We run a group of prosthetics clinics that fit powered hands and repair them at our own cost. We need a modular touch-sensing prosthetic hand for adults, in a right-hand medium size.

1. Size: at most 210 mm from the wrist flange's seating face to the longest fingertip; palm at most 100 mm wide.
2. Mass: at most 450 g.
3. Strength: carry 30 kg by a 25 mm handle in four closed fingers, and 30 kg laid across the knuckles square to the palm. Survive 35 kg on the handle and 90 kg across the palm.
4. Movement: each finger moves on its own and closes fully within 1 s. The thumb must serve both side grip and opposed pinch under power, make each movement within 1.5 s, and press with 7 N at its tip.
5. The grip must hold with the power off, and a common hand tool must be able to release it.
6. All five digits must feel a press from 3 N, on the pad or end on.
7. A clinic must be able to change one finger in 15 minutes without soldering. A knock on a fingertip should cost a small part, not a drive.
8. Wrist: it fits our forearm sockets. Stub 30 mm diameter and 16 mm long under a 51 mm flange; latch groove 27.5 mm diameter, 9.5 to 12.5 mm from the stub's end; five 3 mm pins, 8 mm deep, on a 24 mm circle at 60 degree pitch with one place empty. A four-contact coaxial bushing with an M12 x 1 neck sits in the middle.
9. Supply: 7.4 V, at most 10 A, from the forearm socket.
10. Use: daily and dry; it need not be washable.
11. Volume and cost: 100 hands a year, at most 2,500 euros each for parts and making.

## Design

## What a shopping bag does to a knuckle

The handle lies between the palm and the curled fingertips, 6.8 + 25/2 = 19.3 mm along the finger from the knuckle axis. At 35 kg each finger takes 343/4 = 86 N, or 1.7 N m on that lever. The curled fingertip adds its own moment through whatever bends it, so I design each knuckle to hold 3 N m.

The palm is the other hard case. 883 N at 85 mm above the stub's end bends whatever joins the fingers to the wrist. At the wrist bolts, 29 mm up, that is 883 x 56 = 49 N m.

## Holding without power

The grip must survive a dead battery, so the drive itself must lock. The wrist joint passes power only as electricity, so the motors live in the hand.

| Choice | Taken | Alternative | Why it loses |
|---|---|---|---|
| Finger drive | gearmotor and worm at each knuckle | spur gears and a brake | a brake is one more device in a case 12.3 mm wide |
| Worm | one start, 4.6° lead | two starts, 9.1° | at a friction of 0.1 it slides back above about 6° |
| Finger's second joint | link from the knuckle case | its own motor | four more gearmotors add 4 x 12 = 48 g |
| Load path | metal inside printed covers | printed frame | at 50 MPa it needs about 15 mm at the wrist bolts, against 6 mm of aluminium, and is no lighter there: 15 x 1.27 = 19 against 6 x 2.8 = 17 mg/mm² |

One worm design serves all six axes: four fingers, thumb flexion and thumb swivel. That keeps the spares and set-ups few, which the cost aim needs.

## Six axes, one worm

The worm has module 0.7 and 8.7 mm pitch diameter. It passes about 0.43 of the motor's torque.

| Axis | Needs | Gearmotor and wheel | Gives, rated / peak | Full travel |
|---|---|---|---|---|
| Finger | hold 3 N m | 100:1, 23 teeth | 0.45 / 1.5 N m | 90° at 106°/s: 0.85 s |
| Thumb flexion | 7 N x 71 mm = 0.50 N m | 210:1, 23 teeth | 0.65 / 2.2 N m | 60° at 48°/s: 1.25 s |
| Thumb swivel | the thumb's weight, about 0.03 N m | 50:1, 21 teeth | 0.15 / 0.5 N m | 85° at 196°/s: 0.43 s |

The motors close the hand and the worms carry the bag. Curling against 30 kg would take 73.6 N x 19.3 mm = 1.4 N m, close to the peak, and more when the handle lies further out.

The 3 N m puts 3/0.00805 = 373 N on the teeth and along the worm. A 5 x 10 x 4 thrust ball bearing, good for 830 N at rest, takes it before it reaches the gearbox. The wheel has no throat and meets the worm at a point, at an estimated 3,300 MPa under the hook. Bronze would dent there, so both are case-hardened. A 2 mm hex socket in the worm's tip lets a clinician wind a finger or the thumb open.

## A finger that unplugs

The knuckle case is one aluminium block: fork, worm bores and motor prongs. It sits on the frame with one dowel and one M2.5 screw. To change a finger, take off the backplate (five screws), pull one plug, undo one screw and lift the module out backwards.

Two 0.6 mm spring-steel plates, keyed to the toothed sector by three rollers, carry the load from the knuckle to the middle joint. The printed halves are glued round them. An aluminium link from the case to the fingertip bends the second joint as the knuckle turns.

The link's upper pin is the fuse. Two necks of 1.05 mm part at an estimated 350 N in the link, some 55 N on an open fingertip.

## Feeling a press on the pad or end on

Each fingertip shell floats on a printed bone, with a force sensor and a foam dot between them. The shell rocks on a pin 13.5 mm below the sensor and in front of the tip's apex, so an end-on press also turns it onto the sensor. Under a handle its heel lands on the bone, which limits the load on the sensor. The thumb's cover rocks on two feet in the same way.

## From knuckles to wrist

The frame is a 6 mm plate of 7075. At the wrist bolts it is 37.7 mm wide, less two 5.3 mm holes, so its section modulus is about 163 mm³. The 90 kg case gives 49,400/163 = 303 MPa. Lifting 30 kg at the knuckles gives 294 x 85.5/163 = 154 MPa. Yield is about 500 MPa. The palm shell's ribs stand on this plate, so a print only has to bear compression.

## Making a hundred

At 100 hands a year no mould pays, so every cover is printed. Flat metal is laser-cut, and milling is kept for pieces that need accurate seats.

| Pieces | Material | Process |
|---|---|---|
| Palm shell, panel, backplate, finger halves, bones, thumb cover and lid, lead cover | PETG | printed; pin holes in the bones reamed |
| Frame, links | aluminium 7075 | laser-cut, drilled or reamed |
| Wrist | aluminium 7075 | turned, milled |
| Knuckle cases, thumb base, thumb socket | aluminium 7075 | milled |
| Swivel case; little finger's shim | aluminium 6061 | milled; laser-cut and milled |
| Finger plates | spring steel | laser-cut, reamed |
| Worms, sectors, swivel wheel | steel 16MnCr5 | turned or milled, teeth cut, case-hardened |
| Pivots, link pins | stainless steel 420 | turned, hardened, ground |
| Swivel shaft, worm collars | stainless steel 303 | turned; the shaft's hexagon milled |
| Tip bushes, thrust blocks | phosphor bronze | turned |
| Main board | FR4 | etched, soldered |

Gearmotors with encoders, thrust bearings, wrapped bushes, force sensors, the coaxial bushing, connectors, dowels and screws are bought.

## Leads through moving joints

Each digit has one 8-pin plug for motor, encoder and sensor. A finger's sensor leads are bonded along the link, with a free bight at each joint. The thumb's eight cores go round its pivot and up the swivel shaft's 3.6 mm bore. One board carries six motor drivers, limited to 1.47 A each: 8.8 A in all, behind a 10 A fuse.

## Order of assembly

1. Build the worm drives and pin them into their cases.
2. Build the finger modules on the bench.
3. Screw the swivel case and panel to the frame, then push the thumb base's shaft up and clip it.
4. Bolt the frame to the wrist; add palm shell and board.
5. Seat the finger modules, plug in and close the backplate.
6. Fit the thumb's socket, solder its leads, then slide on its cover.

## Check against the brief

The model below doesn't have the lighter parts that need 2 calls for. The mass holds up its release until it is cut or the clinics accept it, and so do the tests of the worm grease and of the wrist's fit, and all else that the table leaves open.

| Need | Verdict |
|---|---|
| 1 Size | met: about 190 mm with the finger fully open; palm 88 mm |
| 2 Mass | missed: about 485 g by estimate. Frame, wrist and six gearmotors alone are about 170 g of it. The 485 - 450 = 35 g must come out of the frame, knuckle cases and thumb socket where they are least loaded, with their strength worked out again and more milling to pay for. If that falls short, would the clinics accept the rest? |
| 3 Strength | to be tested. The frame has a nominal factor of 1.6 at 90 kg, less at the edges of its holes. Whether the worms hold the handle rests on need 5's test, and the link pin's load under 35 kg must still be worked out against its 350 N |
| 4 Movement | times to be measured: 0.85 s for fingers and 1.25 s for the thumb leave out the run-up, and the fingers' 106°/s is the bare motor's free speed. Over 1 s, a finger needs a faster gearmotor. For side grip and opposed pinch the swivel drives the thumb from 10° to 95° off the palm's plane; that its pad meets the fingers there must be checked on the model. Thumb press 0.65/0.0714 = 9.1 N at a friction of 0.1. At 0.15 the worm passes only 0.33 of the torque, which leaves 9.1 x 0.33/0.43 = 7.0 N, so the press is to be measured with the plain grease of need 5 |
| 5 Power-off grip | to be tested. Grease that brings friction below about 0.076 would let the worm creep and drop the bag. The worms therefore run in a plain lithium grease without MoS2, though the teeth may wear faster. It must still be shown to hold 30 kg while shaken. The swivel's key socket is hidden inside the palm, but the swivel only places the thumb: winding back the fingers or the thumb's flexion opens every grip. The key turns the gearmotor too, the thumb's through 210:1, and its gears must be shown to bear that |
| 6 Touch | to be tested. End on, the thumb's sensor gets only about 0.13 of the press: 0.4 N of 3 N, against a 0.3 N threshold |
| 7 Finger change | to be timed |
| 7 Knock | not yet met: the link pin needs thinner necks to spare the drive's teeth and bearing, and is then to be tested |
| 8 Wrist | fit to be tested in a forearm socket. Keyways of 3 mm would leave no play for 3 mm pins, and paint would narrow them further. They are therefore 3.1 mm wide and 8.3 mm deep, which leaves 3.1 - 3 = 0.1 mm across each pin and 8.3 - 8 = 0.3 mm at its end, and the wrist is left unpainted. Other sizes met: stub 30 x 16 mm, flange 51 mm, groove 27.5 mm from 9.5 to 12.5 mm, five keyways on a 24 mm circle at 60° pitch, neck M12 x 1 |
| 9 Supply | met: 8.8 A for the drives |
| 10 Use | dry: met; joints are open and greased, so water must stay out. Daily: tooth wear and the leads' bending at the joints are to be tested |
| 11 Cost | not costed: parts and making must be priced against the 2,500 euros. Printed covers, laser-cut plates and one shared worm drive serve it |

These weak spots stay open. Tooth wear is unproven. A fingertip knock may briefly load the thrust bearing past its rating, by up to a quarter. That puts about 1.25 x 830 = 1,040 N on the teeth, or 3,300 x (1,040/373)^(1/3) = 4,600 MPa, where a hard case dents at about 4,200. A larger bearing alone would not save them, so the link pin needs thinner necks that still carry the handle. A knock may also bruise the bone's pin hole, and then the bone is changed with the pin. The thumb and the fingers' lower segments have no fuse and rely on shorter levers and hard teeth; a sum must show that their drives outlast a knock, or they need a fuse.

design.py (build123d, millimetres) builds the pieces and their assembly, and ends with product, the parts list, where each made piece names the folder of its shop programs. Its other words: bodies: what moves as one, the first standing still; joins: how the copies of a body hold; joints: a tree, each at 0 in the pose drawn; stops: copies that meet at the end of a range; loops: pins that close a linkage; couples: gears, screws, belts and cables; cables: drawn only; order: each copy with the way it comes from, and how far; show: about six seconds of the product at work; stands: false if it is held, hung or bolted down; mounted: what a wall, door or bench holds; part_of: the larger machine; carries: the load of its use; yearly: how many are made in a year; spec: the ratings, loads, sizes and flows of such a product; drives: what moves each axis; tools: tool points with their payload. Part 1 of 3:

FILE: design.py
"""Modular touch-sensing prosthetic hand, right, medium: four plug-in finger modules and a two-axis thumb on six worm drives."""

import functools
import math

from build123d import *


# ---- Wrist ----
FLANGE_D, FLANGE_T, WRIST_TOP = 51, 3, 19
STUB_D = 30
LATCH_GROOVE_D, LATCH_GROOVE_Z = 27.5, (9.5, 12.5)  # takes the latch of the forearm socket
STUB_BORE, WIRE_WELL_D, WEB_Z = 24, 20.5, (9, 11.5)
KEYWAY_D, KEYWAY_DEPTH = 3.1, 8.3  # the forearm socket's pins, 3 x 8, slide into them and take the torque about the arm
KEYWAY_ANGLES = (30, 90, 150, 210, 330)  # the gap lets the hand on one way only
CONNECTOR_HOLE = 12.2  # for the coaxial bushing's M12 x 1 neck
COAX_NECK, COAX_BACK = 5, -6.5  # from its flange; the socket's coaxial plug slides in at any angle, and only the wrist's latch holds it
COAX_STEPS, COAX_STEP_L = (6.4, 5.2, 4, 2.8), 2.5  # minus, plus, clock, data: each ring meets only its own, in the last step of the push
PLINTH_D, PLINTH_TOP, PLINTH_BACK = 45, 22, -3
WRIST_LUG_X, WRIST_LUG_FRONT, WRIST_LUG_TOP = (-16, 5), -19.5, 34  # the frame is bolted to its back
WRIST_BOLT_X, WRIST_BOLT_Z, WRIST_BOLT_D = (-10, 0), 29, 5

# ---- Palm ----
PALM_LEFT, PALM_RIGHT, PALM_FULL_Z = -44.5, 43.5, 85  # the sides flare from the wrist to their full width
PALM_ROOT_R = 25.3
PALM_LEAN = 7.8  # the palm's face leans back from the wrist, in degrees
PALM_BACK = 16.5  # at the knuckles
PALM_FRONT_R, PALM_BACK_R = 9, 7  # long edges at the knuckles
PALM_ROWS_Z = range(WRIST_TOP, 116, 8)
WALL, SEAM_Y = 1.6, 2
TOP_STEPS_X = (-23.3, -0.8, 20)  # where the top edge steps from finger to finger
TOP_STEP_RUN, TOP_R, TOP_EDGE_R, TOP_BACK_Y = 2.2, 3, 1.3, 11
RECESS_X, RECESS_Z, RECESS_R = -5.6, (25.8, 71.8), 17.5
PANEL_GAP, PANEL_T = 0.4, 1.5
PANEL_RIGHT, PANEL_LEG_X, PANEL_NOTCH_Z, PANEL_NOTCH_R, PANEL_EDGE_R = 30, 6.2, 46, 6.5, 4.5
THUMB_WALL_Y, THUMB_WALL_T, THUMB_WALL_X, NICHE_TOP = -4.5, 1.4, 28.7, 42.7
SHELL_SCREWS = ((-30, 72), (27, 77.5), (-15, 38.5))  # x, z
PANEL_SCREWS = ((0.5, 38.5), (7.5, 66.5))
BACK_POSTS = ((-23.3, 76), (-1.9, 82), (19.5, 82))  # between the finger motors
POST_D, POST_HEAD_D, POST_SEAT_Y = 5.6, 7.6, 10
BACK_SCREW_HOLE = 2.9  # ISO 273 medium for M2.5
RIBS, RIB_TOP, RIB_T = ((-32, 72), (-21.5, 50), (-3, 78), (17, 76), (31, 78)), 96, 1.6  # x, lowest z; they stand on the frame

# ---- Frame ----
FRAME_T, FRAME_BACK = 6, -5.5
FRAME_FRONT = FRAME_BACK - FRAME_T
FRAME_NECK_X, FRAME_STEP_IN, FRAME_STEP_RUN = (-21, 11.3), 1.3, 6
FRAME_FLARE = ((-40, 81, 5), (-35, 68, 10), (-28, 31, 10))  # the neck is whole, and widens from where the wrist's moment comes in
FRAME_WINDOW_R, FRAME_ROOM = 2.5, 0.3
FRAME_WINDOWS = (((-17, 56), (-4, 56), (-1, 64), (1.5, 77), (-7, 78), (-7, 87), (-19, 85), (-19.5, 70)), ((3, 82), (14, 84), (16, 90), (3, 92)))

# ---- Worm drive, the same on all six axes; w runs along the worm from the wheel's plane to the tip ----
MODULE, PRESSURE_ANGLE, BACKLASH = 0.7, 20, 0.08
WORM_PITCH_D = 8.7
WORM_D, WORM_ROOT_D, WORM_LEAD = WORM_PITCH_D + 2 * MODULE, WORM_PITCH_D - 2.5 * MODULE, math.pi * MODULE
LEAD_ANGLE = math.degrees(math.atan(MODULE / WORM_PITCH_D))  # under 5 degrees: the grip holds without power
WORM_W, THREAD_W, LAND_W, LAND_D = (-17.4, 6.1), (-4.6, 2.7), (-5.2, 3.1), 6.6  # the lands at both ends of the thread take its thrust
TIP_D, SHANK_D, RUNNING_PLAY, BUSH_PRESS = 4, 5, 0.03, 0.03
RELEASE_KEY, RELEASE_DEPTH, RELEASE_PILOT = 2, 2.5, 3.2  # a hex key in the worm's tip opens a digit that has lost its power
DRIVE_BORE, DRIVE_BORE_END = 10.3, 4
BUSH_D, BUSH_FLANGE_D, BUSH_W = 6, 7.6, (3.2, 6.2)
THRUST_BEARING = (5, 10, 4)  # F5-10M: bore, outside, height; 830 N at rest, against 370 N under the hook
THRUST_W = LAND_W[0] - THRUST_BEARING[2]
BLOCK_W, BLOCK_PIN_R, BLOCK_PIN_W = (-13.6, THRUST_W), 4.6, -11.75  # the thrust block hangs on two pins that lie in its groove
COLLAR_D, COLLAR_W, SET_SCREW_D, SET_SCREW_L = 8, (WORM_W[0], -13.9), 2, 3
SET_SCREW_W = sum(COLLAR_W) / 2
MOTOR_W, WORM_BORE, WORM_BORE_DEPTH, WORM_HOLLOW = -18.5, 3.02, 9.2, (2.8, 18)
MOTOR_SLOT, PRONG_W = 10.4, -21.5  # the motor hangs on the worm; two prongs keep it from turning
WHEEL_T, WHEEL_SLOT_R = 5, 4  # the wheel's slot ends so far from the worm's axis
DIGIT_TEETH, SWIVEL_TEETH = 23, 21
FINGER_SECTOR, THUMB_SECTOR = (-5.5, 2.5), (-3.5, 2.5)  # what is left of the rim, in pitches from the tooth in mesh
SECTOR_HUB_R, ROLLER_R, ROLLER_ANGLES, ROLLER_L = 4.2, 4.4, (-55, 5, 65), 6.3
ROLLER_SEAT = 2.1  # the plates place the rollers, and retaining compound beds them in the sector, which cures on a pin through the pivot's holes
SECTOR_KEY_W, SECTOR_KEY_R, THUMB_DOWEL_R, THUMB_DOWEL_SPREAD = 6.4, 4, 4.5, 28
MILL_R, FINE_MILL_R = 2.1, 1.6  # inside corners

# ---- N20 gear motor with encoder ----
MOTOR_WIDE, MOTOR_FLAT, MOTOR_GEARS, MOTOR_CAN, MOTOR_BACK = 12, 10, 9, 15, 32
MOTOR_SHAFT_D, MOTOR_SHAFT_FLAT, MOTOR_SHAFT_L = 3, 2.5, 10
MOTOR_PLAY = 0.3
ENCODER_W = MOTOR_W - MOTOR_GEARS - MOTOR_CAN - 2.5

# ---- Fingers; a finger's own frame has the knuckle axis as x, y toward the back of the hand and z along the finger ----
FINGERS = {  # knuckle, fan, turn toward the thumb, proximal length, distal length, bend of the distal segment
    "little": ((-35.3, -5, 109.1), -3, 4, 27.5, 47, 31),
    "ring": ((-13.1, -6, 114.7), 0, 0, 30, 53, 23.5),
    "middle": ((9.4, -6, 119.9), 0, 0, 31.5, 56, 23.5),
    "index": ((32.7, -6, 114.3), 5, 0, 30, 53, 23.5),
}
KNUCKLE_RANGE = {f: (-18, 72) if f == "little" else (-12, 78) for f in FINGERS}
KNUCKLE_RISE = 6.8  # knuckle axis above the palm's top
FORK_W, FORK_GAP, FORK_FRONT, FORK_FLOOR, FORK_SEAM = 12.3, 6.6, -4, -6.4, 0.2
EAR_R, EAR_DROP = 4.6, 0.5
ANCHOR, ANCHOR_R = (5.7, 10), 2.6  # the link's fixed pin
TOWER_BACK = 12  # the towers run back to guard the touch leads' bight between them
TOUCH_WAY, TOUCH_WAY_R = ((8.4, 7.6), (6.8, 3.6), (6.8, -15)), 4  # y, z: through the right tower and down the case's side into the palm
TOUCH_HOLE, TOUCH_WAY_W, TOUCH_WAY_DEPTH = 2.5, 2.8, 1
CASE_BACK, CASE_BEVEL, CASE_SHOULDER, PRONG_Y = 19, 3.5, -10.4, 15.5
WELL_FRONT, WELL_FLOOR = -2.9, -9.4  # the sector's teeth dip in here
FOOT_Y, FOOT_Z, LUG_X, LUG_TOP = (0.5, 4.5), (-27, -12.6), 11, -16  # it lies on the frame
FOOT_SCREW, CRADLE_DOWEL, CRADLE_DOWEL_DEPTH = (8.5, -20), (-2.5, -24), 4.5  # x, z
SHIM_SHEET = 2
FINGER_W, FINGER_BEVEL, FINGER_BACK_BEVEL = 16, 0.8, 1
WINDOW_W, WINDOW_Z, WINDOW_DROP = 10.4, 16, 12.8
SIDE_PLAY, FORK_PLAY = 0.3, 0.4  # the steel plates guide a finger in its fork, and its printed halves stay clear
TONGUE_W, DISTAL_TONGUE_W = FORK_GAP - 2 * FORK_PLAY, WINDOW_W - 2 * SIDE_PLAY
TONGUE_FRONT_R, TONGUE_ARC, TONGUE_BEVEL = 6.2, 70, 0.7  # the bevels clear the fork's round corners
MID_JOINT_Y = 2.5
PLATE_T, PLATE_FRONT, PLATE_EYE_R = 0.6, -4.5, 3.1  # two plates of hardened strip carry the proximal segment's load
PLATE_NOTCH, PLATE_NOTCH_R = 2.6, 3  # in front of the open finger's anchor pin
GLUE_GAP, PLATE_GLUE = 0.15, 0.05  # epoxy round a cover, and on a plate's face
DISTAL_BASE, DISTAL_FRONT, DISTAL_BACK, DISTAL_TIP_W, DISTAL_BEVEL = 11.6, -11.6, 5.8, 13.4, 1.4
DISTAL_CROWN = ((0.25, 0.05, 0.05, 0.1), (0.5, 0.4, 0.4, 0.5), (0.75, 1.5, 1.6, 1.7), (1, 3.9, 4.4, 4.2))  # share of the half width, and how far pad, tip and back have fallen away there
DISTAL_ROWS = (*((-share, *fall) for share, *fall in DISTAL_CROWN[::-1]), (0, 0, 0, 0), *DISTAL_CROWN)
DISTAL_HUB_R, LINK_PIN, LINK_PIN_R = 4.2, (-8.4, 8.1), 2.5
LINK_T, LINK_W = 2.5, 4.2
LINK_SLOT = LINK_T / 2 + SIDE_PLAY
LINK_KNEE, LINK_SHIN, LINK_KNEE_R = (4.8, 5.5), (7, 1.1), 9  # from each end, along and across: it bends round the wheel and the mid pivot

# ---- Touch ----
# A fingertip's shell floats on its sensor. Pressed beyond the sensor, or end on, it rocks on a pin that lies in front of its apex; pressed nearer
# the joint, it rocks on the back stop, and the pin goes back in its slot until the heel lands on the bone and carries the hook's load.
BONE_W, BONE_FRONT, BONE_BACK, BONE_Z, BONE_FLAT_Z = 7.8, -9, (3.4, 0), (9.5, 39.2), 30.5
BONE_NOSE, BACK_STOP_Z = (-6, 36.6), 38
BONE_SLOT_X, BONE_SLOT_W = (WHEEL_T + PLATE_T) / 2, PLATE_T + 0.4  # the plates swing in two slots
BONE_SLOT = ((6, -6), (6, 3.5), (0, 3.5), (-5, 4.6), (LINK_PIN[0] + 0.2, LINK_PIN[1] - 0.6), (-13, 11), (-13, -6))
ROCKER, ROCKER_L, ROCKER_RANGE = (-6, 19), 12, (-0.6, 0)
ROCKER_SLOT_W, ROCKER_SLOT_L = 2.2, 2.6
HEEL_TOP, HEEL_ROCK = 20, 1.1  # degrees about the back stop until it lands
PEG_Y, PEG_FROM_TIP, PEG_L = -3.2, 4.8, 6
TIP_SOLID, SIDE_POCKET_W, SIDE_POCKET = 9.5, 11, ((-7.8, 22), (0.4, 22), (-1.6, 36), (-7.8, 36))  # the rest of the shell is hollow
SENSOR_D, SENSOR_T, SENSOR_L, SENSOR_FILM_L, SENSOR_TAIL_W = 7.6, 0.35, 20, 15.8, 6.4  # FSR X 400 Short, over its solder tabs
TAB_PITCH, TAB_W, TAB_T, TAB_L = 2.54, 1.2, 0.7, 6.5
SENSOR_Z, THUMB_SENSOR_Z = 32.5, 56
FOAM_D, FOAM_T, FOAM_FITTED = 5, 0.8, 0.6  # takes up the print's tolerance, and holds the shell on its back stop
LEAD_TUNNEL, LEAD_TUNNEL_W = ((BONE_FRONT, 23), (BONE_FRONT, 16.4), (-4.6, 12.6), (-4.6, 9)), (1.8, 4.4)

# ---- Pins ----
FINGER_PIVOT, THUMB_PIVOT_SCREW = (3, 4, 1.5), (3.5, 4.5, 2)  # a pivot screw's shank, threaded head and hex key
PIVOT_PITCH, PIVOT_HEAD_L, PIVOT_SKIN, PIVOT_SOCKET, PIVOT_PILOT = 0.5, 2.6, 0.7, 1.6, 2.1
MID_PIVOT = (FINGER_PIVOT[0], FINGER_PIVOT[1] + 0.04)  # shank, and knurled head
PULL_THREAD, PULL_DEPTH = 2, 2.2
PIVOT_PLAY, PLASTIC_PLAY = 0.04, 0.1  # off the shank; on a hole in plastic
DOWEL_D, DOWEL_SEAT, DOWEL_RUN = 2, 1.98, 2.03
SHEAR_NECK_D, SHEAR_NECK_R = 1.05, 0.5  # the link pin parts at about 350 N, some 55 N on an open fingertip

# ---- Thumb; the base's own frame has the swivel axis as z and x outward ----
SWIVEL_AT, SWIVEL_POSE, SWIVEL_RANGE = (20, -10), 45, (-35, 50)
BASE_W, BASE_EDGE_R, HUB_Z, HUB_BACK = 12, 2, (26.4, 42.2), -5.4
THUMB_PIVOT, THUMB_POSE, THUMB_RANGE = (26.2, 53.3), 17, (-25, 35)
HEAD_R, HEAD_INNER_X = 6.9, 15.4
CHIN_R, CHIN_Z, HOME_PLAY = 2.5, -4.2, 0.2  # the open thumb homes where its mouth's back meets the base's chin, so many degrees past its range
HEAD_SLOT_W, HEAD_SLOT_X, KEY_POCKET_X, KEY_POCKET_H = 5.1, 2.2, -4.5, 10.6  # for the sector, from the pivot
LEAD_WAY, LEAD_WAY_R, LEAD_WAY_W = ((1, 29.8), (10, 29.8), (19.2, 39), (19.2, 48.1), (26.2, 48.1)), 4, 3.2  # in the base's far face
LEAD_WAY_FLOORS = ((-1.5, 35), (2.4, 45.5))  # y of its floor, up to z
LEAD_LOOP_R, LEAD_LOOP_W, LEAD_LOOP_Y, LEAD_LOOP_ANGLES = 5.2, 4, 4, (-90, 80)  # the leads lie loosely round the pivot here
LEAD_COVER_W, LEAD_COVER_T, LEAD_COVER_TOP = 4.2, 1, 42
THUMB_W, THUMB_X, SOCKET_Z, SOCKET_EDGE_R = 18, (1.2, 20.7), (-6.2, 8.9), 1.5
THUMB_KNEE_Z, THUMB_TIP, THUMB_EDGE_R = 41, (11.8, 71.4), 3
THUMB_PAD = ((0.7, 68, 9), (1.3, 37, 60), (0.8, 25, 60))  # x, z, radius: the tip's ball, the waist and the belly
LID_Y = -4.5  # the seam on the cover
COVER_T, COVER_PLAY = 1.6, 0.3
MOUTH_X, MOUTH_TOP, THUMB_SLOT_W = HEAD_R + 0.5, 9.4, 5.8
CORE_BACK, CORE_SLOT_W, CORE_SLOT_Z, SPINE_W, SPINE_TOP = 19, 12.4, 16.3, 9, 60
REBATE_X, REBATE_Y, REBATE_TOP = 6.2, 3, 26  # the leads' way up the core
COVER_FOOT_X, COVER_FOOT_R, COVER_FOOT_Y, COVER_RANGE = 3, 3, (7.4, 8.5), (-0.5, 0)  # it rocks on two feet, in front of its apex
GUIDE_PLAY, GUIDE_TOP, GUIDE_X, SPINE_GUIDE_Z = 0.1, 12.5, (10, 15), 55  # it is guided round the core's foot and beside the spine's top
COVER_SCREW, COVER_SCREW_HOLE = (5.3, 14.4), 4.2  # y, z; the screw is tight in the core, and its head keeps the cover on without clamping it
COVER_SCREW_SEAT, COVER_THREAD = CORE_BACK - 0.5, 3.7

# ---- Swivel drive ----
SWIVEL_Z, SWIVEL_CASE_Z, SWIVEL_CASE_BACK, SWIVEL_BOSS_R = 54, (43, 63.5), 8.3, 6.2
LOWER_BUSH, UPPER_BUSH = (8, 10, 8), (6, 8, 6)  # bore, outside, length
HOME_LUG_X, HOME_LUG_Y, HOME_LUG_Z = 23, -1, 38.5  # the spread thumb homes where its hub meets this lug under the case
SWIVEL_SLOT_W, SWIVEL_SLOT_X = 5.4, 11
SHAFT_Z, SHAFT_BORE, SHAFT_COLLAR_D, SHAFT_HEX, SHAFT_HEX_PLAY = (32.8, 65.3), 3.6, 9.6, 7, 0.05
SHAFT_FOOT_D, SHAFT_FOOT_PRESS, FOOT_BORE_Z = 8, 0.04, 32.2  # the foot is knurled, and pressed into the thumb's base
CLIP_T, CLIP_GROOVE_D, CLIP_GROOVE_W, CLIP_LUG, CLIP_B, CLIP_GAP = 0.7, 5.7, 0.8, 2.7, 1.3, 1.5  # DIN 471, 6
SWIVEL_SCREWS, SWIVEL_SCREW_DEPTH = ((1.5, 45.8), (7, 45.8), (4, 61.2)), 6  # x, z

# ---- Main board ----
BOARD_Y, BOARD_T, BOARD_Z, BOARD_HALF_W = 10.5, 1.6, (27, 58), (21, 33.5)
BOARD_KNEE_Z, BOARD_SCREW_X, BOARD_SCREW_Z, BOARD_PAD_W = 44, 15, 45.7, 5.4
SOCKET_PITCH, DIGIT_SOCKETS = 13, ("little", "ring", "middle", "thumb", "index")
SWIVEL_SOCKET_Z, SUPPLY_SOCKET_Z = 46.5, 40.5
SUPPLY_PEG, SUPPLY_PEG_D = (5.35, 4.6), 3  # a Micro-Fit socket's two pegs, from the middle of its mouth
STANDOFF_L = 6

UP, DOWN = (Align.CENTER, Align.CENTER, Align.MIN), (Align.CENTER, Align.CENTER, Align.MAX)
FAR = 150


# ---------------------------------------------------------------- features

def polar(r, angle):
    return r * math.cos(math.radians(angle)), r * math.sin(math.radians(angle))


def turned(point, angle):
    c, s = polar(1, angle)
    return point[0] * c - point[1] * s, point[0] * s + point[1] * c


def outline(corners, plane=Plane.XY):
    """A sketch through corners (a, b), or (a, b, radius) where they are rounded."""
    flat = [c[:2] for c in corners]
    clockwise = sum(p[0] * q[1] - p[1] * q[0] for p, q in zip(flat, flat[1:] + flat[:1])) < 0
    with BuildSketch(plane) as sketch:
        Polygon(*(flat[::-1] if clockwise else flat), align=None)
        for a, b, radius in (c for c in corners if len(c) == 3):
            fillet(sketch.vertices().sort_by_distance((a, b, 0))[0], radius)
    return sketch.sketch


def band(points, radius, width, plane=Plane.XY):
    """A strip with round ends along points, bent at radius."""
    with BuildSketch(plane) as sketch:
        with BuildLine():
            FilletPolyline(*points, radius=radius)
            offset(amount=width / 2)
        make_face()
    return sketch.sketch


def across(profile, width, mode=Mode.ADD):
    """A profile extruded evenly to both sides of its plane."""
    extrude(profile, amount=width / 2, both=True, mode=mode)


def block(x, y, z, mode=Mode.ADD):
    with Locations((x[0], y[0], z[0])):
        Box(x[1] - x[0], y[1] - y[0], z[1] - z[0], align=(Align.MIN,) * 3, mode=mode)


def rod(start, way, d, length, mode=Mode.ADD):
    with Locations(Plane(start, z_dir=way)):
        Cylinder(d / 2, length, align=UP, mode=mode)


def hole(start, way, d, depth, lead_in=0.0):
    rod(start, way, d, depth, Mode.SUBTRACT)
    if lead_in:
        with Locations(Plane(start, z_dir=way)):
            Cone(d / 2 + lead_in, d / 2 - 0.1, lead_in + 0.1, align=UP, mode=Mode.SUBTRACT)


def tapped_hole(start, way, d, depth):
    """A blind thread, and the tap drill's hole beyond it."""
    hole(start, way, d, depth)
    hole(start, way, 0.82 * d, depth + 1.2)


def hexagon(across_flats, plane=Plane.XY):
    with BuildSketch(plane) as sketch:
        RegularPolygon(across_flats / 2, 6, major_radius=False)
    return sketch.sketch


def key_socket(top, across_flats, depth, pilot=0.0):
    extrude(hexagon(across_flats, Plane.XY.offset(top)), amount=-depth, mode=Mode.SUBTRACT)
    if pilot:
        hole((0, 0, top), (0, 0, -1), across_flats, pilot)


def revolved(corners, mode=Mode.ADD):
    """A body of revolution about z through corners (diameter, z)."""
    revolve(outline([(d / 2, z) for d, z in corners], Plane.XZ), Axis.Z, mode=mode)


def side_edges(part, axis, but=lambda edge: False):
    """The edges of the two outer faces along an axis."""
    faces = part.faces().sort_by(axis)
    return [e for face in (faces[0], faces[-1]) for e in face.edges() if not but(e)]


def half(whole, plane, side):
    """What lies before (1) or behind (-1) the plane."""
    with BuildPart() as part:
        add(whole)
        split(bisect_by=plane, keep=Keep.TOP if side > 0 else Keep.BOTTOM)
    return part.part


def mirrored(whole):
    with BuildPart() as part:
        add(whole)
        mirror(about=Plane.YZ, mode=Mode.REPLACE)
    return part.part


# ---------------------------------------------------------------- places

def centre_distance(teeth):
    return (MODULE * teeth + WORM_PITCH_D) / 2


def worm_place(teeth):
    """In a wheel's frame (x toward the worm, z its axis): the worm's frame, with z toward its tip and the wheel at -y."""
    return Location(Plane((centre_distance(teeth), 0, 0), x_dir=(0, 0, 1), z_dir=(0, 1, 0)))


def facing(start, way):
    """The place of a screw or pin whose z points along way."""
    return Location(Plane(start, z_dir=way))


def point(place, *p):
    return tuple((place * Pos(*p)).position)


def way(place, *v):
    return tuple(Vector(point(place, *v)) - place.position)


def link_ends(finger):
    """The link's two pins in the finger's frame, as (y, z)."""
    proximal, _, bend = FINGERS[finger][3:]
    y, z = turned(LINK_PIN, bend)
    return ANCHOR, (MID_JOINT_Y + y, proximal + z)


def link_place(finger):
    (y0, z0), (y1, z1) = link_ends(finger)
    return Location(Plane((LINK_T / 2, y0, z0), x_dir=(0, y1 - y0, z1 - z0), z_dir=(-1, 0, 0)))


KNUCKLE = {f: Pos(*at) * Rot(0, 0, turn) * Rot(0, fan, 0) for f, (at, fan, turn, *_) in FINGERS.items()}
DISTAL = {f: KNUCKLE[f] * Pos(0, MID_JOINT_Y, proximal) * Rot(bend, 0, 0) for f, (*_, proximal, _, bend) in FINGERS.items()}
INNER = {"little": 1, "ring": 1, "middle": -1, "index": -1}  # the side toward the middle of the hand; the pivots' heads lie on the other
BASE = Pos(*SWIVEL_AT, 0) * Rot(0, 0, -SWIVEL_POSE)
SHAFT = Pos(*SWIVEL_AT, 0) * Rot(0, 0, 90)
THUMB_IN_BASE = Pos(THUMB_PIVOT[0], 0, THUMB_PIVOT[1]) * Rot(0, THUMB_POSE, 0)
THUMB = BASE * THUMB_IN_BASE
THUMB_WHEEL = Location(Plane((0, 0, 0), x_dir=(1, 0, 0), z_dir=(0, 1, 0)))
WHEEL = {**{f: KNUCKLE[f] * Location(Plane.YZ) for f in FINGERS}, "thumb": THUMB * THUMB_WHEEL,
         "swivel": Location(Plane((*SWIVEL_AT, SWIVEL_Z), x_dir=(0, 1, 0), z_dir=(0, 0, -1)))}
TEETH = {d: SWIVEL_TEETH if d == "swivel" else DIGIT_TEETH for d in WHEEL}
WORM = {d: WHEEL[d] * worm_place(TEETH[d]) for d in WHEEL}
WORM_OFFSET = centre_distance(DIGIT_TEETH)
MOTOR_TURN = {d: 0 if d == "thumb" else 90 for d in WHEEL}
BLOCK_TURN = {d: 90 if d == "swivel" else 0 for d in WHEEL}
BOARD = Location(Plane((0, BOARD_Y, 0), x_dir=(-1, 0, 0), z_dir=(0, 1, 0)))
# sockets on the board: x, y of the mouth's middle, and the turn from facing +y
SOCKETS = {**{d: (SOCKET_PITCH * (2 - k), BOARD_Z[1], 0) for k, d in enumerate(DIGIT_SOCKETS)},
           "swivel": (BOARD_HALF_W[1] - 1.5, SWIVEL_SOCKET_Z, -90), "wrist": (0, SUPPLY_SOCKET_Z, 180)}
SOCKET = {d: BOARD * Pos(x, y, BOARD_T) * Rot(0, 0, turn) for d, (x, y, turn) in SOCKETS.items()}


def on_frame(finger, x, z):
    """Where a line along the module's y, through x and z on its inner side, meets the frame's back."""
    start, along = Vector(point(KNUCKLE[finger], INNER[finger] * x, 0, z)), Vector(way(KNUCKLE[finger], 0, 1, 0))
    return start + along * ((FRAME_BACK - start.Y) / along.Y)


def top_z(finger, x, drop=KNUCKLE_RISE):
    """The height at x of a line square to the finger, drop under its knuckle."""
    (x0, _, z0), fan = FINGERS[finger][:2]
    return z0 - drop - (x - x0) * math.tan(math.radians(fan))


# ---------------------------------------------------------------- worm drive

def worm_profile():
    """The worm's outside as (diameter, w), from its tip."""
    (low, high), tip, shank, edge = WORM_W, TIP_D - RUNNING_PLAY, SHANK_D - RUNNING_PLAY, 0.3
    return [(tip - 2 * edge, high), (tip, high - edge), (tip, LAND_W[1]), (LAND_D, LAND_W[1]), (LAND_D, THREAD_W[1]), (WORM_D, THREAD_W[1]),
            (WORM_D, THREAD_W[0]), (LAND_D, THREAD_W[0]), (LAND_D, LAND_W[0]), (shank, LAND_W[0]), (shank, low + edge), (shank - 2 * edge, low)]


@functools.cache
def make_worm():
    (low, high), flank, gap = WORM_W, math.tan(math.radians(PRESSURE_ANGLE)), (WORM_LEAD + BACKLASH) / 2
    with BuildPart() as turn:
        with BuildLine() as helix:
            Helix(WORM_LEAD, WORM_LEAD, WORM_PITCH_D / 2)
        section = [(d / 2, side * (gap + (d - WORM_PITCH_D) * flank) / 2)
                   for d, side in ((WORM_ROOT_D, -1), (WORM_D + 0.4, -1), (WORM_D + 0.4, 1), (WORM_ROOT_D, 1))]
        sweep(outline(section, Plane.XZ), helix.line, is_frenet=True)
    with BuildPart() as worm:  # case-hardened and polished; it runs in bronze bearings, and meshes in plain lithium grease: MoS2 could let it creep
        revolved([(0, high), *worm_profile(), (0, low)])
        for k in range(-3, 2):
            add(Pos(0, 0, k * WORM_LEAD) * Rot(0, 0, -90) * turn.part, mode=Mode.SUBTRACT)
        hole((0, 0, low), (0, 0, 1), WORM_BORE, WORM_BORE_DEPTH, 0.3)
        hole((0, 0, low), (0, 0, 1), *WORM_HOLLOW)
        hole((0, 0, SET_SCREW_W), (0, 1, 0), SET_SCREW_D + 0.05, SHANK_D)
        key_socket(high, RELEASE_KEY, RELEASE_DEPTH, RELEASE_PILOT)
    return worm.part


def make_worm_collar():
    """Its set screw goes through the worm's wall onto the flat of the motor's shaft."""
    with BuildPart() as collar:
        revolved([(SHANK_D, COLLAR_W[0]), (COLLAR_D, COLLAR_W[0]), (COLLAR_D, COLLAR_W[1]), (SHANK_D, COLLAR_W[1])])
        hole((0, 0, SET_SCREW_W), (0, 1, 0), SET_SCREW_D, COLLAR_D)
    return collar.part


def tip_bush_profile():
    (low, high), d, edge = BUSH_W, BUSH_D + BUSH_PRESS, 0.3
    return [(d - 2 * edge, high), (d, high - edge), (d, DRIVE_BORE_END), (BUSH_FLANGE_D, DRIVE_BORE_END), (BUSH_FLANGE_D, low)]


def make_tip_bush():
    """Its flange takes the worm's thrust when a digit is pushed shut."""
    with BuildPart() as bush:
        revolved([(TIP_D, BUSH_W[1]), *tip_bush_profile(), (TIP_D, BUSH_W[0])])
    return bush.part


def thrust_block_profile():
    (low, high), d, root, edge = BLOCK_W, DRIVE_BORE - RUNNING_PLAY, 2 * BLOCK_PIN_R - DOWEL_RUN, 0.3
    upper, lower = BLOCK_PIN_W + DOWEL_D / 2, BLOCK_PIN_W - DOWEL_D / 2 - 0.1
    return [(d - 2 * edge, high), (d, high - edge), (d, upper), (root, upper), (root, lower), (d, lower), (d, low)]


def make_thrust_block():
    """The seat of the thrust bearing, and the worm's lower plain bearing."""
    with BuildPart() as seat:
        revolved([(SHANK_D, BLOCK_W[1]), *thrust_block_profile(), (SHANK_D, BLOCK_W[0])])
    return seat.part


def block_pins(turn):
    """The places of the thrust block's two pins in the worm's frame, at their middles."""
    return [Rot(0, 0, turn) * facing((0, side * BLOCK_PIN_R, BLOCK_PIN_W), (1, 0, 0)) for side in (-1, 1)]


def drive_bores(worm, turn=0):
    """The worm's two seats, in line, and the holes of the thrust block's pins."""
    hole(point(worm, 0, 0, DRIVE_BORE_END), way(worm, 0, 0, -1), DRIVE_BORE, DRIVE_BORE_END - PRONG_W)
    hole(point(worm, 0, 0, 0), way(worm, 0, 0, 1), BUSH_D, 10)
    for pin in block_pins(turn):
        hole(point(worm * pin, 0, 0, -10), way(worm * pin, 0, 0, 1), DOWEL_SEAT, 20)


def wheel_d(teeth):
    return MODULE * (teeth + 2)


@functools.cache
def wheel_rim(teeth):
    """A right-handed helical wheel about z, with a tooth on +x. It meets the worm at a point, so it is case-hardened like the worm and phosphated to
    run in: 2600 MPa in the hardest grip and 3300 under the hook, where a hard case dents at about 4200."""
    pitch_r, root_r, tip_r = MODULE * teeth / 2, MODULE * (teeth - 2.5) / 2, wheel_d(teeth) / 2
    base_r = pitch_r * math.cos(math.radians(PRESSURE_ANGLE))
    involute = lambda r: math.degrees(math.sqrt(max((r / base_r) ** 2 - 1, 0)) - math.acos(min(base_r / r, 1)))
    spread = lambda r: math.degrees((WORM_LEAD - BACKLASH) / 4 / pitch_r) + involute(pitch_r) - involute(r)
    twist = math.degrees(WHEEL_T * math.tan(math.radians(LEAD_ANGLE)) / pitch_r)
    radii = (root_r, pitch_r, tip_r)
    with BuildPart() as rim:
        with BuildSketch(Plane.XY.offset(-WHEEL_T / 2)) as face:
            with BuildLine():
                for k in range(teeth):
                    at = 360 * k / teeth - twist / 2
                    ThreePointArc(*(polar(r, at - spread(r)) for r in radii))
                    Line(polar(tip_r, at - spread(tip_r)), polar(tip_r, at + spread(tip_r)))
                    ThreePointArc(*(polar(r, at + spread(r)) for r in radii[::-1]))
                    Line(polar(root_r, at + spread(root_r)), polar(root_r, at + 360 / teeth - spread(root_r)))
            make_face()
        add(Solid.extrude_linear_with_rotation(face.sketch.face(), (0, 0, 0), (0, 0, WHEEL_T), twist))
    return rim.part


def sector_angles(pitches):
    first, last = (360 * p / DIGIT_TEETH for p in pitches)
    return first, (first + last) / 2, last


def finger_sector_corners():
    """The rim between two tooth gaps, and a hub with room for the rollers."""
    (first, middle, last), far, lobe = sector_angles(FINGER_SECTOR), wheel_d(DIGIT_TEETH), ROLLER_R + DOWEL_D
    return [polar(far, first), polar(far, middle), polar(far, last), (*polar(lobe, last), MILL_R), (0, lobe + 0.6, 3),
            (-SECTOR_HUB_R - 1.8, 0, SECTOR_HUB_R), (*polar(lobe, first), MILL_R)]


def thumb_sector_corners():
    """The rim between two tooth gaps, and a key behind that lies in the base's head."""
    first, middle, last = sector_angles(THUMB_SECTOR)
    spread, far = (last - first) / 2, wheel_d(DIGIT_TEETH)
    root = SECTOR_KEY_W / 2 / math.tan(math.radians(spread))
    side = [polar(far, spread), (root, SECTOR_KEY_W / 2, MILL_R), (-SECTOR_KEY_R, SECTOR_KEY_W / 2, 2.5)]
    corners = [(far, 0), *side, *((x, -y, *r) for x, y, *r in side[::-1])]
    return [(*turned(c, middle), *c[2:]) for c in corners]


ROLLERS = [polar(ROLLER_R, a) for a in ROLLER_ANGLES]
THUMB_DOWELS = [polar(THUMB_DOWEL_R, sector_angles(THUMB_SECTOR)[1] + a) for a in (-THUMB_DOWEL_SPREAD, THUMB_DOWEL_SPREAD)]


def sector_blank(corners, play=0.0):
    with BuildSketch() as blank:
        add(outline(corners))
        Circle(wheel_d(DIGIT_TEETH) / 2 + play, mode=Mode.INTERSECT)
    return blank.sketch


def sector(corners, bore, pins, pin_hole):
    with BuildPart() as wheel:
        add(wheel_rim(DIGIT_TEETH))
        across(sector_blank(corners, 1), 2 * WHEEL_T, Mode.INTERSECT)
        hole((0, 0, WHEEL_T / 2), (0, 0, -1), bore, WHEEL_T)
        for x, y in pins:
            hole((x, y, WHEEL_T / 2), (0, 0, -1), pin_hole, WHEEL_T)
    return wheel.part


@functools.cache
def make_finger_sector():
    return sector(finger_sector_corners(), FINGER_PIVOT[0], ROLLERS, ROLLER_SEAT)


def make_thumb_sector():
    return sector(thumb_sector_corners(), THUMB_PIVOT_SCREW[0], THUMB_DOWELS, DOWEL_RUN)


def make_swivel_wheel():
    with BuildPart() as wheel:
        add(wheel_rim(SWIVEL_TEETH))
        across(hexagon(SHAFT_HEX), WHEEL_T, Mode.SUBTRACT)
    return wheel.part


SHAFT_HEX_Z = (SWIVEL_Z - SWIVEL_SLOT_W / 2, SWIVEL_Z + SWIVEL_SLOT_W / 2)
CLIP_Z = SWIVEL_CASE_Z[1] + 0.05


def shaft_profile():
    """The swivel shaft's outside as (diameter, z), from the top: two journals, collar and foot."""
    (low, high), upper, lower, edge = SHAFT_Z, UPPER_BUSH[0] - RUNNING_PLAY, LOWER_BUSH[0] - RUNNING_PLAY, 0.3
    foot, collar_top = SHAFT_FOOT_D + SHAFT_FOOT_PRESS, SWIVEL_CASE_Z[0] - 0.05
    return [(upper - 2 * edge, high), (upper, high - edge), (upper, SHAFT_HEX_Z[1]), (lower - 4 * edge, SHAFT_HEX_Z[1]),
            (lower, SHAFT_HEX_Z[1] - 2 * edge), (lower, collar_top), (SHAFT_COLLAR_D, collar_top), (SHAFT_COLLAR_D, HUB_Z[1]), (foot, HUB_Z[1]),
            (foot, low + edge), (foot - 2 * edge, low)]


def make_swivel_shaft():
    (low, high), groove = SHAFT_Z, (CLIP_Z, CLIP_Z + CLIP_GROOVE_W)
    with BuildPart() as shaft:
        revolved([(0, high), *shaft_profile(), (0, low)])
        revolved([(CLIP_GROOVE_D, groove[0]), (FAR, groove[0]), (FAR, groove[1]), (CLIP_GROOVE_D, groove[1])], Mode.SUBTRACT)
        with BuildSketch(Plane.XY.offset(SHAFT_HEX_Z[0])):
            Circle(SHAFT_COLLAR_D)
            add(hexagon(SHAFT_HEX - SHAFT_HEX_PLAY), mode=Mode.SUBTRACT)
        extrude(amount=SWIVEL_SLOT_W, mode=Mode.SUBTRACT)
        hole((0, 0, high), (0, 0, -1), SHAFT_BORE, high - low, 0.4)  # for the thumb's leads
        hole((0, 0, low), (0, 0, 1), SHAFT_BORE, 1, 0.4)
    return shaft.part


def pivot_profile(width, sizes):
    """A pivot's outside as (diameter, z): head on z = 0, tip toward -z."""
    length, d, head, edge = width - PIVOT_SKIN, sizes[0] - PIVOT_PLAY, sizes[1], 0.3
    return [(head - 2 * edge, 0), (head, -edge), (head, edge - PIVOT_HEAD_L), (head - 2 * edge, -PIVOT_HEAD_L), (d, -PIVOT_HEAD_L),
            (d, 2 * edge - length), (d - edge, -length)]


def pivot_screw(width, sizes):
    """Its head screws into one cheek until its tip bears in the other, which stays whole outside."""
    with BuildPart() as screw:
        revolved([(0, 0), *pivot_profile(width, sizes), (0, PIVOT_SKIN - width)])
        key_socket(0, sizes[2], PIVOT_SOCKET, PIVOT_PILOT)
    return screw.part


def make_knuckle_pivot():
    return pivot_screw(FORK_W, FINGER_PIVOT)


def make_mid_joint_pivot():
    """The steel plates take its load. Its knurled head is pressed into the printed cheek, and has a thread to draw it by."""
    with BuildPart() as pin:
        revolved([(0, 0), *pivot_profile(FINGER_W, MID_PIVOT), (0, PIVOT_SKIN - FINGER_W)])
        tapped_hole((0, 0, 0), (0, 0, -1), PULL_THREAD, PULL_DEPTH)
    return pin.part


def make_thumb_pivot():
    return pivot_screw(THUMB_W, THUMB_PIVOT_SCREW)


def pivot_seats(centre, along, width, sizes):
    """The holes of a pivot in two cheeks: its head's comes first along the way, and the far one is blind."""
    start = Vector(centre) - Vector(along) * (width / 2)
    hole(start, along, sizes[1], width / 2)
    hole(start, along, sizes[0], width - PIVOT_SKIN)


def peg_seats(y, z, length):
    """Blind holes in both halves, which shut a dowel in."""
    hole((-length / 2 - 0.1, y, z), (1, 0, 0), DOWEL_SEAT, length + 0.2)
    hole((-length / 2 - 0.6, y, z), (1, 0, 0), DOWEL_D - 0.2, length + 1.2)


# ---------------------------------------------------------------- finger module

def knuckle_side():
    """The knuckle case seen from the side: ear, tower, worm housing, prong and foot."""
    (anchor_y, anchor_z), (seat, foot_back), top, end = ANCHOR, FOOT_Y, BUSH_W[1], MOTOR_W + MOTOR_PLAY
    tower_front, tower_top, saddle = anchor_y - ANCHOR_R, anchor_z + ANCHOR_R, EAR_R - EAR_DROP
    with BuildSketch() as side:
        add(outline([(FORK_FRONT, CASE_SHOULDER), (FORK_FRONT, -EAR_DROP), (0, -EAR_DROP), (0, saddle), (tower_front, saddle, MILL_R),
                     (tower_front, tower_top, ANCHOR_R - 0.1), (TOWER_BACK, tower_top, ANCHOR_R - 0.1), (TOWER_BACK, top, MILL_R),
                     (CASE_BACK, top, 1.5), (CASE_BACK, end), (PRONG_Y, end, MILL_R), (PRONG_Y, PRONG_W), (foot_back, PRONG_W, MILL_R),
                     (foot_back, FOOT_Z[0]), (seat, FOOT_Z[0]), (seat, CASE_SHOULDER, MILL_R)]))
        with Locations((0, -EAR_DROP)):
            Circle(EAR_R)
    return side.sketch


def knuckle_plan(front, play=0.0):
    """The knuckle case seen from above, without its foot."""
    side, back, bevel = FORK_W / 2 + play, CASE_BACK + play, CASE_BEVEL
    return [(-side, front), (side, front), (side, back - bevel), (side - bevel, back), (bevel - side, back), (-side, back - bevel)]


@functools.cache
def knuckle_case():
    """Fork and drive case of one module, with its foot at +x."""
    gap, floor, slot = FORK_GAP / 2, WORM_OFFSET - WHEEL_SLOT_R, MOTOR_SLOT / 2
    with BuildPart() as case:
        across(Plane.YZ * knuckle_side(), FORK_W)
        across(outline(knuckle_plan(-10)), FAR, Mode.INTERSECT)
        block((0, LUG_X), FOOT_Y, (FOOT_Z[0], LUG_TOP))
        extrude(outline([(-gap, FORK_FLOOR, MILL_R), (gap, FORK_FLOOR, MILL_R), (gap, 20), (-gap, 20)], Plane.XZ.offset(-floor)), amount=20,
                mode=Mode.SUBTRACT)
        block((-gap, gap), (0, CASE_BACK), (BUSH_W[1], FAR), Mode.SUBTRACT)
        for front, z in ((-10, FORK_FLOOR), (WELL_FRONT, WELL_FLOOR)):
            extrude(outline([(x, y, MILL_R) for x, y in ((-gap, front), (gap, front), (gap, floor), (-gap, floor))], Plane.XY.offset(z)), amount=30,
                    mode=Mode.SUBTRACT)
        extrude(outline([(-slot, FOOT_Y[1], MILL_R), (slot, FOOT_Y[1], MILL_R), (slot, 30), (-slot, 30)], Plane.XY.offset(MOTOR_W + MOTOR_PLAY)),
                amount=-20, mode=Mode.SUBTRACT)
        across(outline([(-2 * FORK_SEAM, FORK_FRONT - FORK_SEAM), (2 * FORK_SEAM, FORK_FRONT - FORK_SEAM), (0, FORK_FRONT + FORK_SEAM)]), FAR,
               Mode.SUBTRACT)
        drive_bores(Location(Plane.YZ) * worm_place(DIGIT_TEETH))
        pivot_seats((0, 0, 0), (1, 0, 0), FORK_W, FINGER_PIVOT)
        hole((-FORK_W / 2, *ANCHOR), (1, 0, 0), DOWEL_SEAT, FORK_W)
        for (x, z), d in ((FOOT_SCREW, 2.7), (CRADLE_DOWEL, DOWEL_RUN)):
            hole((x, FOOT_Y[0], z), (0, 1, 0), d, FOOT_Y[1] - FOOT_Y[0], 0.3)
    return case.part


def touch_way():
    """The floor of the groove in which the touch leads are potted."""
    return band(TOUCH_WAY, TOUCH_WAY_R, TOUCH_WAY_W, Plane.YZ.offset(FORK_W / 2 - TOUCH_WAY_DEPTH))


def with_touch_way(whole):
    with BuildPart() as case:
        add(whole)
        extrude(touch_way(), amount=TOUCH_WAY_DEPTH, dir=(1, 0, 0), mode=Mode.SUBTRACT)
        hole((FORK_W / 2, *TOUCH_WAY[0]), (-1, 0, 0), TOUCH_HOLE, FORK_W / 2)
    return case.part


@functools.cache
def make_ulnar_knuckle_case():
    return with_touch_way(knuckle_case())


def make_radial_knuckle_case():
    return with_touch_way(mirrored(knuckle_case()))


def plate_outline(finger, play=0.0):
    """From the sector to the mid joint, in front of the anchor pin and behind the link's upper pin."""
    length, (pin_y, pin_z) = FINGERS[finger][3], turned(ANCHOR, -KNUCKLE_RANGE[finger][0])
    front, back, top = MID_JOINT_Y - PLATE_EYE_R, MID_JOINT_Y + PLATE_EYE_R, length + PLATE_EYE_R
    with BuildSketch() as plate:
        add(outline([(PLATE_FRONT, -3.6, 4), (3.8, -6.6, 3), (7, -0.5, 6), (5.6, 5.4, 5), (pin_y - PLATE_NOTCH, pin_z + 0.3, PLATE_NOTCH_R),
                     (back + 0.8, pin_z + 6.4, 4), (back, top, PLATE_EYE_R - 0.1), (front, top, PLATE_EYE_R - 0.1), (front, length - 8.4, 4),
                     (PLATE_FRONT, length - 13, 4)]))
        if play:
            offset(amount=play)
    return plate.sketch


def plate_holes(finger):
    return [((0, 0), FINGER_PIVOT[0]), ((MID_JOINT_Y, FINGERS[finger][3]), FINGER_PIVOT[0]), *((spot, DOWEL_SEAT) for spot in ROLLERS)]


def proximal_plate(finger):
    with BuildPart() as plate:
        extrude(plate_outline(finger), amount=PLATE_T)
        for (x, y), d in plate_holes(finger):
            hole((x, y, 0), (0, 0, 1), d, PLATE_T)
    return plate.part


def make_little_plate():
    return proximal_plate("little")


def make_plate():
    return proximal_plate("ring")


def make_middle_plate():
    return proximal_plate("middle")

@functools.cache
def proximal_segment(finger):
    """Both halves, with the pivot's head at -x; they are glued round the plates."""
    length, opening = FINGERS[finger][3], 0.5 - KNUCKLE_RANGE[finger][0]
    top, sill, tower = length + 4.3, min(WINDOW_Z, length - WINDOW_DROP), ANCHOR[0] - ANCHOR_R
    with BuildPart() as back:  # the back
        across(outline([(-12, -6), (14.2, -6), (13.6, 16, 40), (8.4, top + 4), (-12, top + 4)], Plane.YZ), FINGER_W)
        chamfer(side_edges(back.part, Axis.X, but=lambda e: e.center().Y < 5), FINGER_BACK_BEVEL)
    with BuildPart() as segment:
        across(outline([(-5.4, 7.3, 3), (5.6, -1.8, 1.6), (16, 1.8), (16, top - 5), (6.5, top, 8), (-3.2, top, 5.5), (-7.1, 18, 36)],
                       Plane.YZ), FINGER_W)
        chamfer(side_edges(segment.part, Axis.X, but=lambda e: e.center().Z < 6 or e.center().Y > 15), FINGER_BEVEL)
        add(back.part, mode=Mode.INTERSECT)
        with BuildSketch(Plane.YZ) as skirt:  # the sides hang down over the fork; the open finger homes on the tower's front
            stop = [turned(p, opening) for p in ((0.5, 4.4), (tower - 0.6, 5.2), (tower, 7), (tower, 12), (tower + 2, 13.6))]
            add(outline([(0, -5), (20, -5), (20, 13.2), (12.7, 13.2), (10, 16), *stop[::-1], (0, 0)]))
            Circle(EAR_R + FORK_PLAY)
        across(skirt.sketch, FORK_W + 2 * FORK_PLAY, Mode.SUBTRACT)
        with BuildPart(mode=Mode.SUBTRACT) as window:
            across(outline([(-9, sill), (-5.2, sill), (-4, sill - 1.6), (-0.5, 12), (12.3, 12), (7.2, length - 3), (7.2, top + 1), (-9, top + 1)], Plane.YZ), WINDOW_W)
            fillet([e for e in window.edges().filter_by(Axis.Y) if abs(e.center().Z - sill) < 0.1], 0.8)
        with BuildSketch(Plane.YZ) as tongue:
            with BuildLine():
                ThreePointArc((-5.8, 10.2), (-6.7, 4.8), (-6.45, 0.9))
                Polyline((-6.45, 0.9), (-5.8, 0.5), (-TONGUE_FRONT_R, 0), (0, 0), (-2, 10.2), (-5.8, 10.2))
            make_face()
        across(tongue.sketch, TONGUE_W)
        rim = [(TONGUE_W / 2, 0), (TONGUE_W / 2, TONGUE_BEVEL - TONGUE_FRONT_R), (TONGUE_W / 2 - TONGUE_BEVEL, -TONGUE_FRONT_R)]
        revolve(outline([*rim, *((-x, y) for x, y in rim[::-1])]), Axis.X, TONGUE_ARC)
        across(Plane.YZ * plate_outline(finger, SIDE_PLAY), WHEEL_T + 2 * (PLATE_T + PLATE_GLUE), Mode.SUBTRACT)
        pivot_seats((0, MID_JOINT_Y, length), (1, 0, 0), FINGER_W, FINGER_PIVOT)
    return segment.part


def proximal_half(finger, side):
    whole = proximal_segment("ring" if finger == "index" else finger)
    with BuildPart() as shell:
        add(half(whole, Plane.YZ, side) if INNER[finger] > 0 else mirrored(half(whole, Plane.YZ, -side)))
        if side > 0:
            hole((0, *ANCHOR), (1, 0, 0), DOWEL_D + 0.5, FINGER_W)  # the anchor pin goes in through it
    return shell.part


def make_little_proximal_left():
    return proximal_half("little", -1)


def make_little_proximal_right():
    return proximal_half("little", 1)


def make_ring_proximal_left():
    return proximal_half("ring", -1)


def make_ring_proximal_right():
    return proximal_half("ring", 1)


def make_middle_proximal_left():
    return proximal_half("middle", -1)


def make_middle_proximal_right():
    return proximal_half("middle", 1)


def make_index_proximal_left():
    return proximal_half("index", -1)


def make_index_proximal_right():
    return proximal_half("index", 1)


def bone_side(front=0.0, play=0.0):
    (low, high), (root, end), (nose_y, nose_z) = BONE_Z, BONE_BACK, BONE_NOSE
    return outline([(BONE_FRONT - front, low), (root + play, low), (end + play, BONE_FLAT_Z), (end + play, high + play, 1),
                    (nose_y - play, high + play), (BONE_FRONT - front, nose_z + play)], Plane.YZ)


def make_distal_bone():
    """The mid-finger axis is x, and the sensor's face looks toward -y."""
    (pin_y, pin_z), tongue_side = LINK_PIN, DISTAL_TONGUE_W / 2
    slot_top = pin_z + LINK_W / 2 + 0.5
    with BuildPart() as bone:
        with BuildSketch(Plane.YZ) as tongue:
            Circle(DISTAL_HUB_R)
            with Locations((pin_y, pin_z)):
                Circle(LINK_PIN_R)
            with Locations((-2.6, BONE_Z[0])):
                Rectangle(11.8, 1.8)
            make_hull()
        across(tongue.sketch, DISTAL_TONGUE_W)
        across(bone_side(), BONE_W)
        block((-LINK_SLOT, LINK_SLOT), (-15, 15), (-10, slot_top), Mode.SUBTRACT)
        for side in (-1, 1):
            across(outline(BONE_SLOT, Plane.YZ.offset(side * BONE_SLOT_X)), BONE_SLOT_W, Mode.SUBTRACT)
        extrude(outline([(2, -6), (2, slot_top), (pin_y + LINK_PIN_R, slot_top), (pin_y + LINK_PIN_R, pin_z - LINK_PIN_R), (-13, pin_z - LINK_PIN_R),
                         (-13, -6)], Plane.YZ), amount=BONE_SLOT_X - 0.4, mode=Mode.SUBTRACT)  # the leads pass beside the link
        for (y, z), d in (((0, 0), FINGER_PIVOT[0] + PLASTIC_PLAY), (LINK_PIN, DOWEL_SEAT)):  # the link pin is a light press in the bone
            hole((-tongue_side, y, z), (1, 0, 0), d, DISTAL_TONGUE_W)
        with BuildSketch(Plane.YZ) as slot:  # the foam holds the rocker pin at its front end
            with Locations((ROCKER[0] + (ROCKER_SLOT_L - DOWEL_RUN) / 2, ROCKER[1])):
                SlotOverall(ROCKER_SLOT_L, ROCKER_SLOT_W)
        across(slot.sketch, BONE_W, Mode.SUBTRACT)
        across(band(LEAD_TUNNEL, 2, LEAD_TUNNEL_W[0], Plane.YZ), LEAD_TUNNEL_W[1], Mode.SUBTRACT)  # room for the tabs, their joints and the leads
    return bone.part


def distal_peg(length):
    return PEG_Y, length - PEG_FROM_TIP


SENSOR = Location(Plane((0, BONE_FRONT, SENSOR_Z), x_dir=(1, 0, 0), z_dir=(0, -1, 0)))


@functools.cache
def distal_segment(length):
    """Both halves of the shell; the pad faces -y."""
    high, end, gap, tabs_side = BONE_Z[1], BONE_BACK[1], SENSOR_T + FOAM_FITTED, LEAD_TUNNEL_W[1] / 2
    with BuildPart() as segment:
        rows = []
        for share, front, tip, back in DISTAL_ROWS:
            plane = Plane((share * FINGER_W / 2, 0, DISTAL_BASE), x_dir=(0, 1, 0),
                          z_dir=(length - DISTAL_BASE, 0, share * (FINGER_W - DISTAL_TIP_W) / 2))
            top = length - DISTAL_BASE - tip
            rows.append(outline([(DISTAL_FRONT + front, -3), (DISTAL_BACK - back / 4, -3), (0.6 - back, top + 2.6, 4.4 - 0.85 * front),
                                 (DISTAL_FRONT + front, top - 6 + 0.9 * front, 12.5 - front)], plane))
        loft(rows)
        across(outline([(DISTAL_FRONT - 1, DISTAL_BASE), (DISTAL_BACK - 0.3, DISTAL_BASE - 1, 0.8), (DISTAL_BACK - 0.3, FAR), (DISTAL_FRONT - 1, FAR)], Plane.YZ),
               FAR, Mode.INTERSECT)
        bevel = [(FINGER_W / 2 - DISTAL_BEVEL + rise, DISTAL_BASE + rise) for rise in (-2, length)]  # along the foot of both sides
        across(outline([*bevel, *((-x, z) for x, z in bevel[::-1])], Plane.XZ), FAR, Mode.INTERSECT)
        with BuildPart(mode=Mode.SUBTRACT) as room:
            across(bone_side(gap, SIDE_PLAY), BONE_W + 2 * SIDE_PLAY)
            chamfer(room.faces().sort_by(Axis.Y)[0].edges().filter_by(Axis.Z), 0.6)
            rod((-BONE_W, end + 1.02, BACK_STOP_Z), (1, 0, 0), 2, 2 * BONE_W, Mode.SUBTRACT)  # the back stop
            heel = [(BONE_FRONT - (BACK_STOP_Z - z) * math.tan(math.radians(HEEL_ROCK)), z) for z in (BONE_Z[0], HEEL_TOP)]
            across(outline([*heel, *((DISTAL_FRONT, z) for _, z in heel[::-1])], Plane.YZ), FINGER_W, Mode.SUBTRACT)
            block((-tabs_side, tabs_side), (BONE_FRONT - gap, BONE_FRONT), (LEAD_TUNNEL[1][1] - 1, HEEL_TOP + 1))  # room for the sensor's tabs
        across(outline([(y, z, 1) for y, z in SIDE_POCKET], Plane.YZ), SIDE_POCKET_W, Mode.SUBTRACT)
        if length - TIP_SOLID > high + 2:
            across(outline([(BONE_FRONT, BONE_NOSE[1]), (end - 0.4, BONE_NOSE[1]), (end - 1.2, length - TIP_SOLID, 1), (BONE_FRONT + 1, length - TIP_SOLID, 1)],
                           Plane.YZ), BONE_W, Mode.SUBTRACT)
        peg_seats(*ROCKER, ROCKER_L)
        peg_seats(*distal_peg(length), PEG_L)
    return segment.part


def distal_half(finger, side):
    return half(distal_segment(FINGERS[finger][4]), Plane.YZ, side)


def make_little_distal_left():
    return distal_half("little", -1)


def make_little_distal_right():
    return distal_half("little", 1)


def make_distal_left():
    return distal_half("ring", -1)


def make_distal_right():
    return distal_half("ring", 1)


def make_middle_distal_left():
    return distal_half("middle", -1)


def make_middle_distal_right():
    return distal_half("middle", 1)


def link_length(finger):
    return math.dist(*link_ends(finger))


def link_outline(finger):
    length = link_length(finger)
    return band([(0, 0), LINK_KNEE, (length - LINK_SHIN[0], LINK_SHIN[1]), (length, 0)], LINK_KNEE_R, LINK_W)


def link(finger):
    with BuildPart() as bar:
        extrude(link_outline(finger), amount=LINK_T)
        for x in (0, link_length(finger)):  # it runs on both its pins
            hole((x, 0, 0), (0, 0, 1), DOWEL_RUN, LINK_T)
    return bar.part


def make_little_link():
    return link("little")


def make_link():
    return link("ring")


def make_middle_link():
    return link("middle")


LINK_PIN_NECKS = [side * (LINK_T + SIDE_PLAY) / 2 for side in (1, -1)]


def link_pin_profile():
    """The link pin's outside as (diameter, z), without its necks."""
    end, edge = DISTAL_TONGUE_W / 2, 0.3
    return [(DOWEL_D - edge, end), (DOWEL_D, end - edge), (DOWEL_D, edge - end), (DOWEL_D - edge, -end)]


def make_link_pin():
    """The finger's fuse: a knock snaps it on both sides of the link before teeth or plates yield. Its necks bend between the bone's soft cheeks,
    so they are round and hardened."""
    with BuildPart() as pin:
        revolved([(0, DISTAL_TONGUE_W / 2), *link_pin_profile(), (0, -DISTAL_TONGUE_W / 2)])
        with BuildSketch(Plane.XZ):
            with Locations(*((SHEAR_NECK_D / 2 + SHEAR_NECK_R, z) for z in LINK_PIN_NECKS)):
                Circle(SHEAR_NECK_R)
        revolve(axis=Axis.Z, mode=Mode.SUBTRACT)
    return pin.part


def shim_outline():
    """The little finger's foot, seen square to the frame."""
    left, right, (low, high) = -FORK_W / 2, LUG_X + 1.5, FOOT_Z
    with BuildSketch() as foot:
        add(outline([(*point(FOOT_ON_SHIM, x, 0, z)[:2], 1) for x, z in ((left, low), (right, low), (right, high), (left, high))]))
        for (x, z), d in ((FOOT_SCREW, 2.9), (CRADLE_DOWEL, DOWEL_D + 0.3)):
            with Locations(point(FOOT_ON_SHIM, x, 0, z)[:2]):
                Circle(d / 2, mode=Mode.SUBTRACT)
    return foot.sketch


def make_little_finger_shim():
    """A metal wedge on the frame that turns the little finger toward the thumb, and bears its screw's preload; z points away from the frame"""
    with BuildPart() as shim:
        extrude(shim_outline(), amount=SHIM_SHEET)
        split(bisect_by=Plane(FOOT_ON_SHIM.position, z_dir=way(FOOT_ON_SHIM, 0, 1, 0)), keep=Keep.BOTTOM)
    return shim.part


SHIM = Location(Plane(on_frame("little", *CRADLE_DOWEL), x_dir=(-1, 0, 0), z_dir=(0, 1, 0)))
FOOT_ON_SHIM = SHIM.inverse() * KNUCKLE["little"] * Pos(0, FOOT_Y[0], 0)
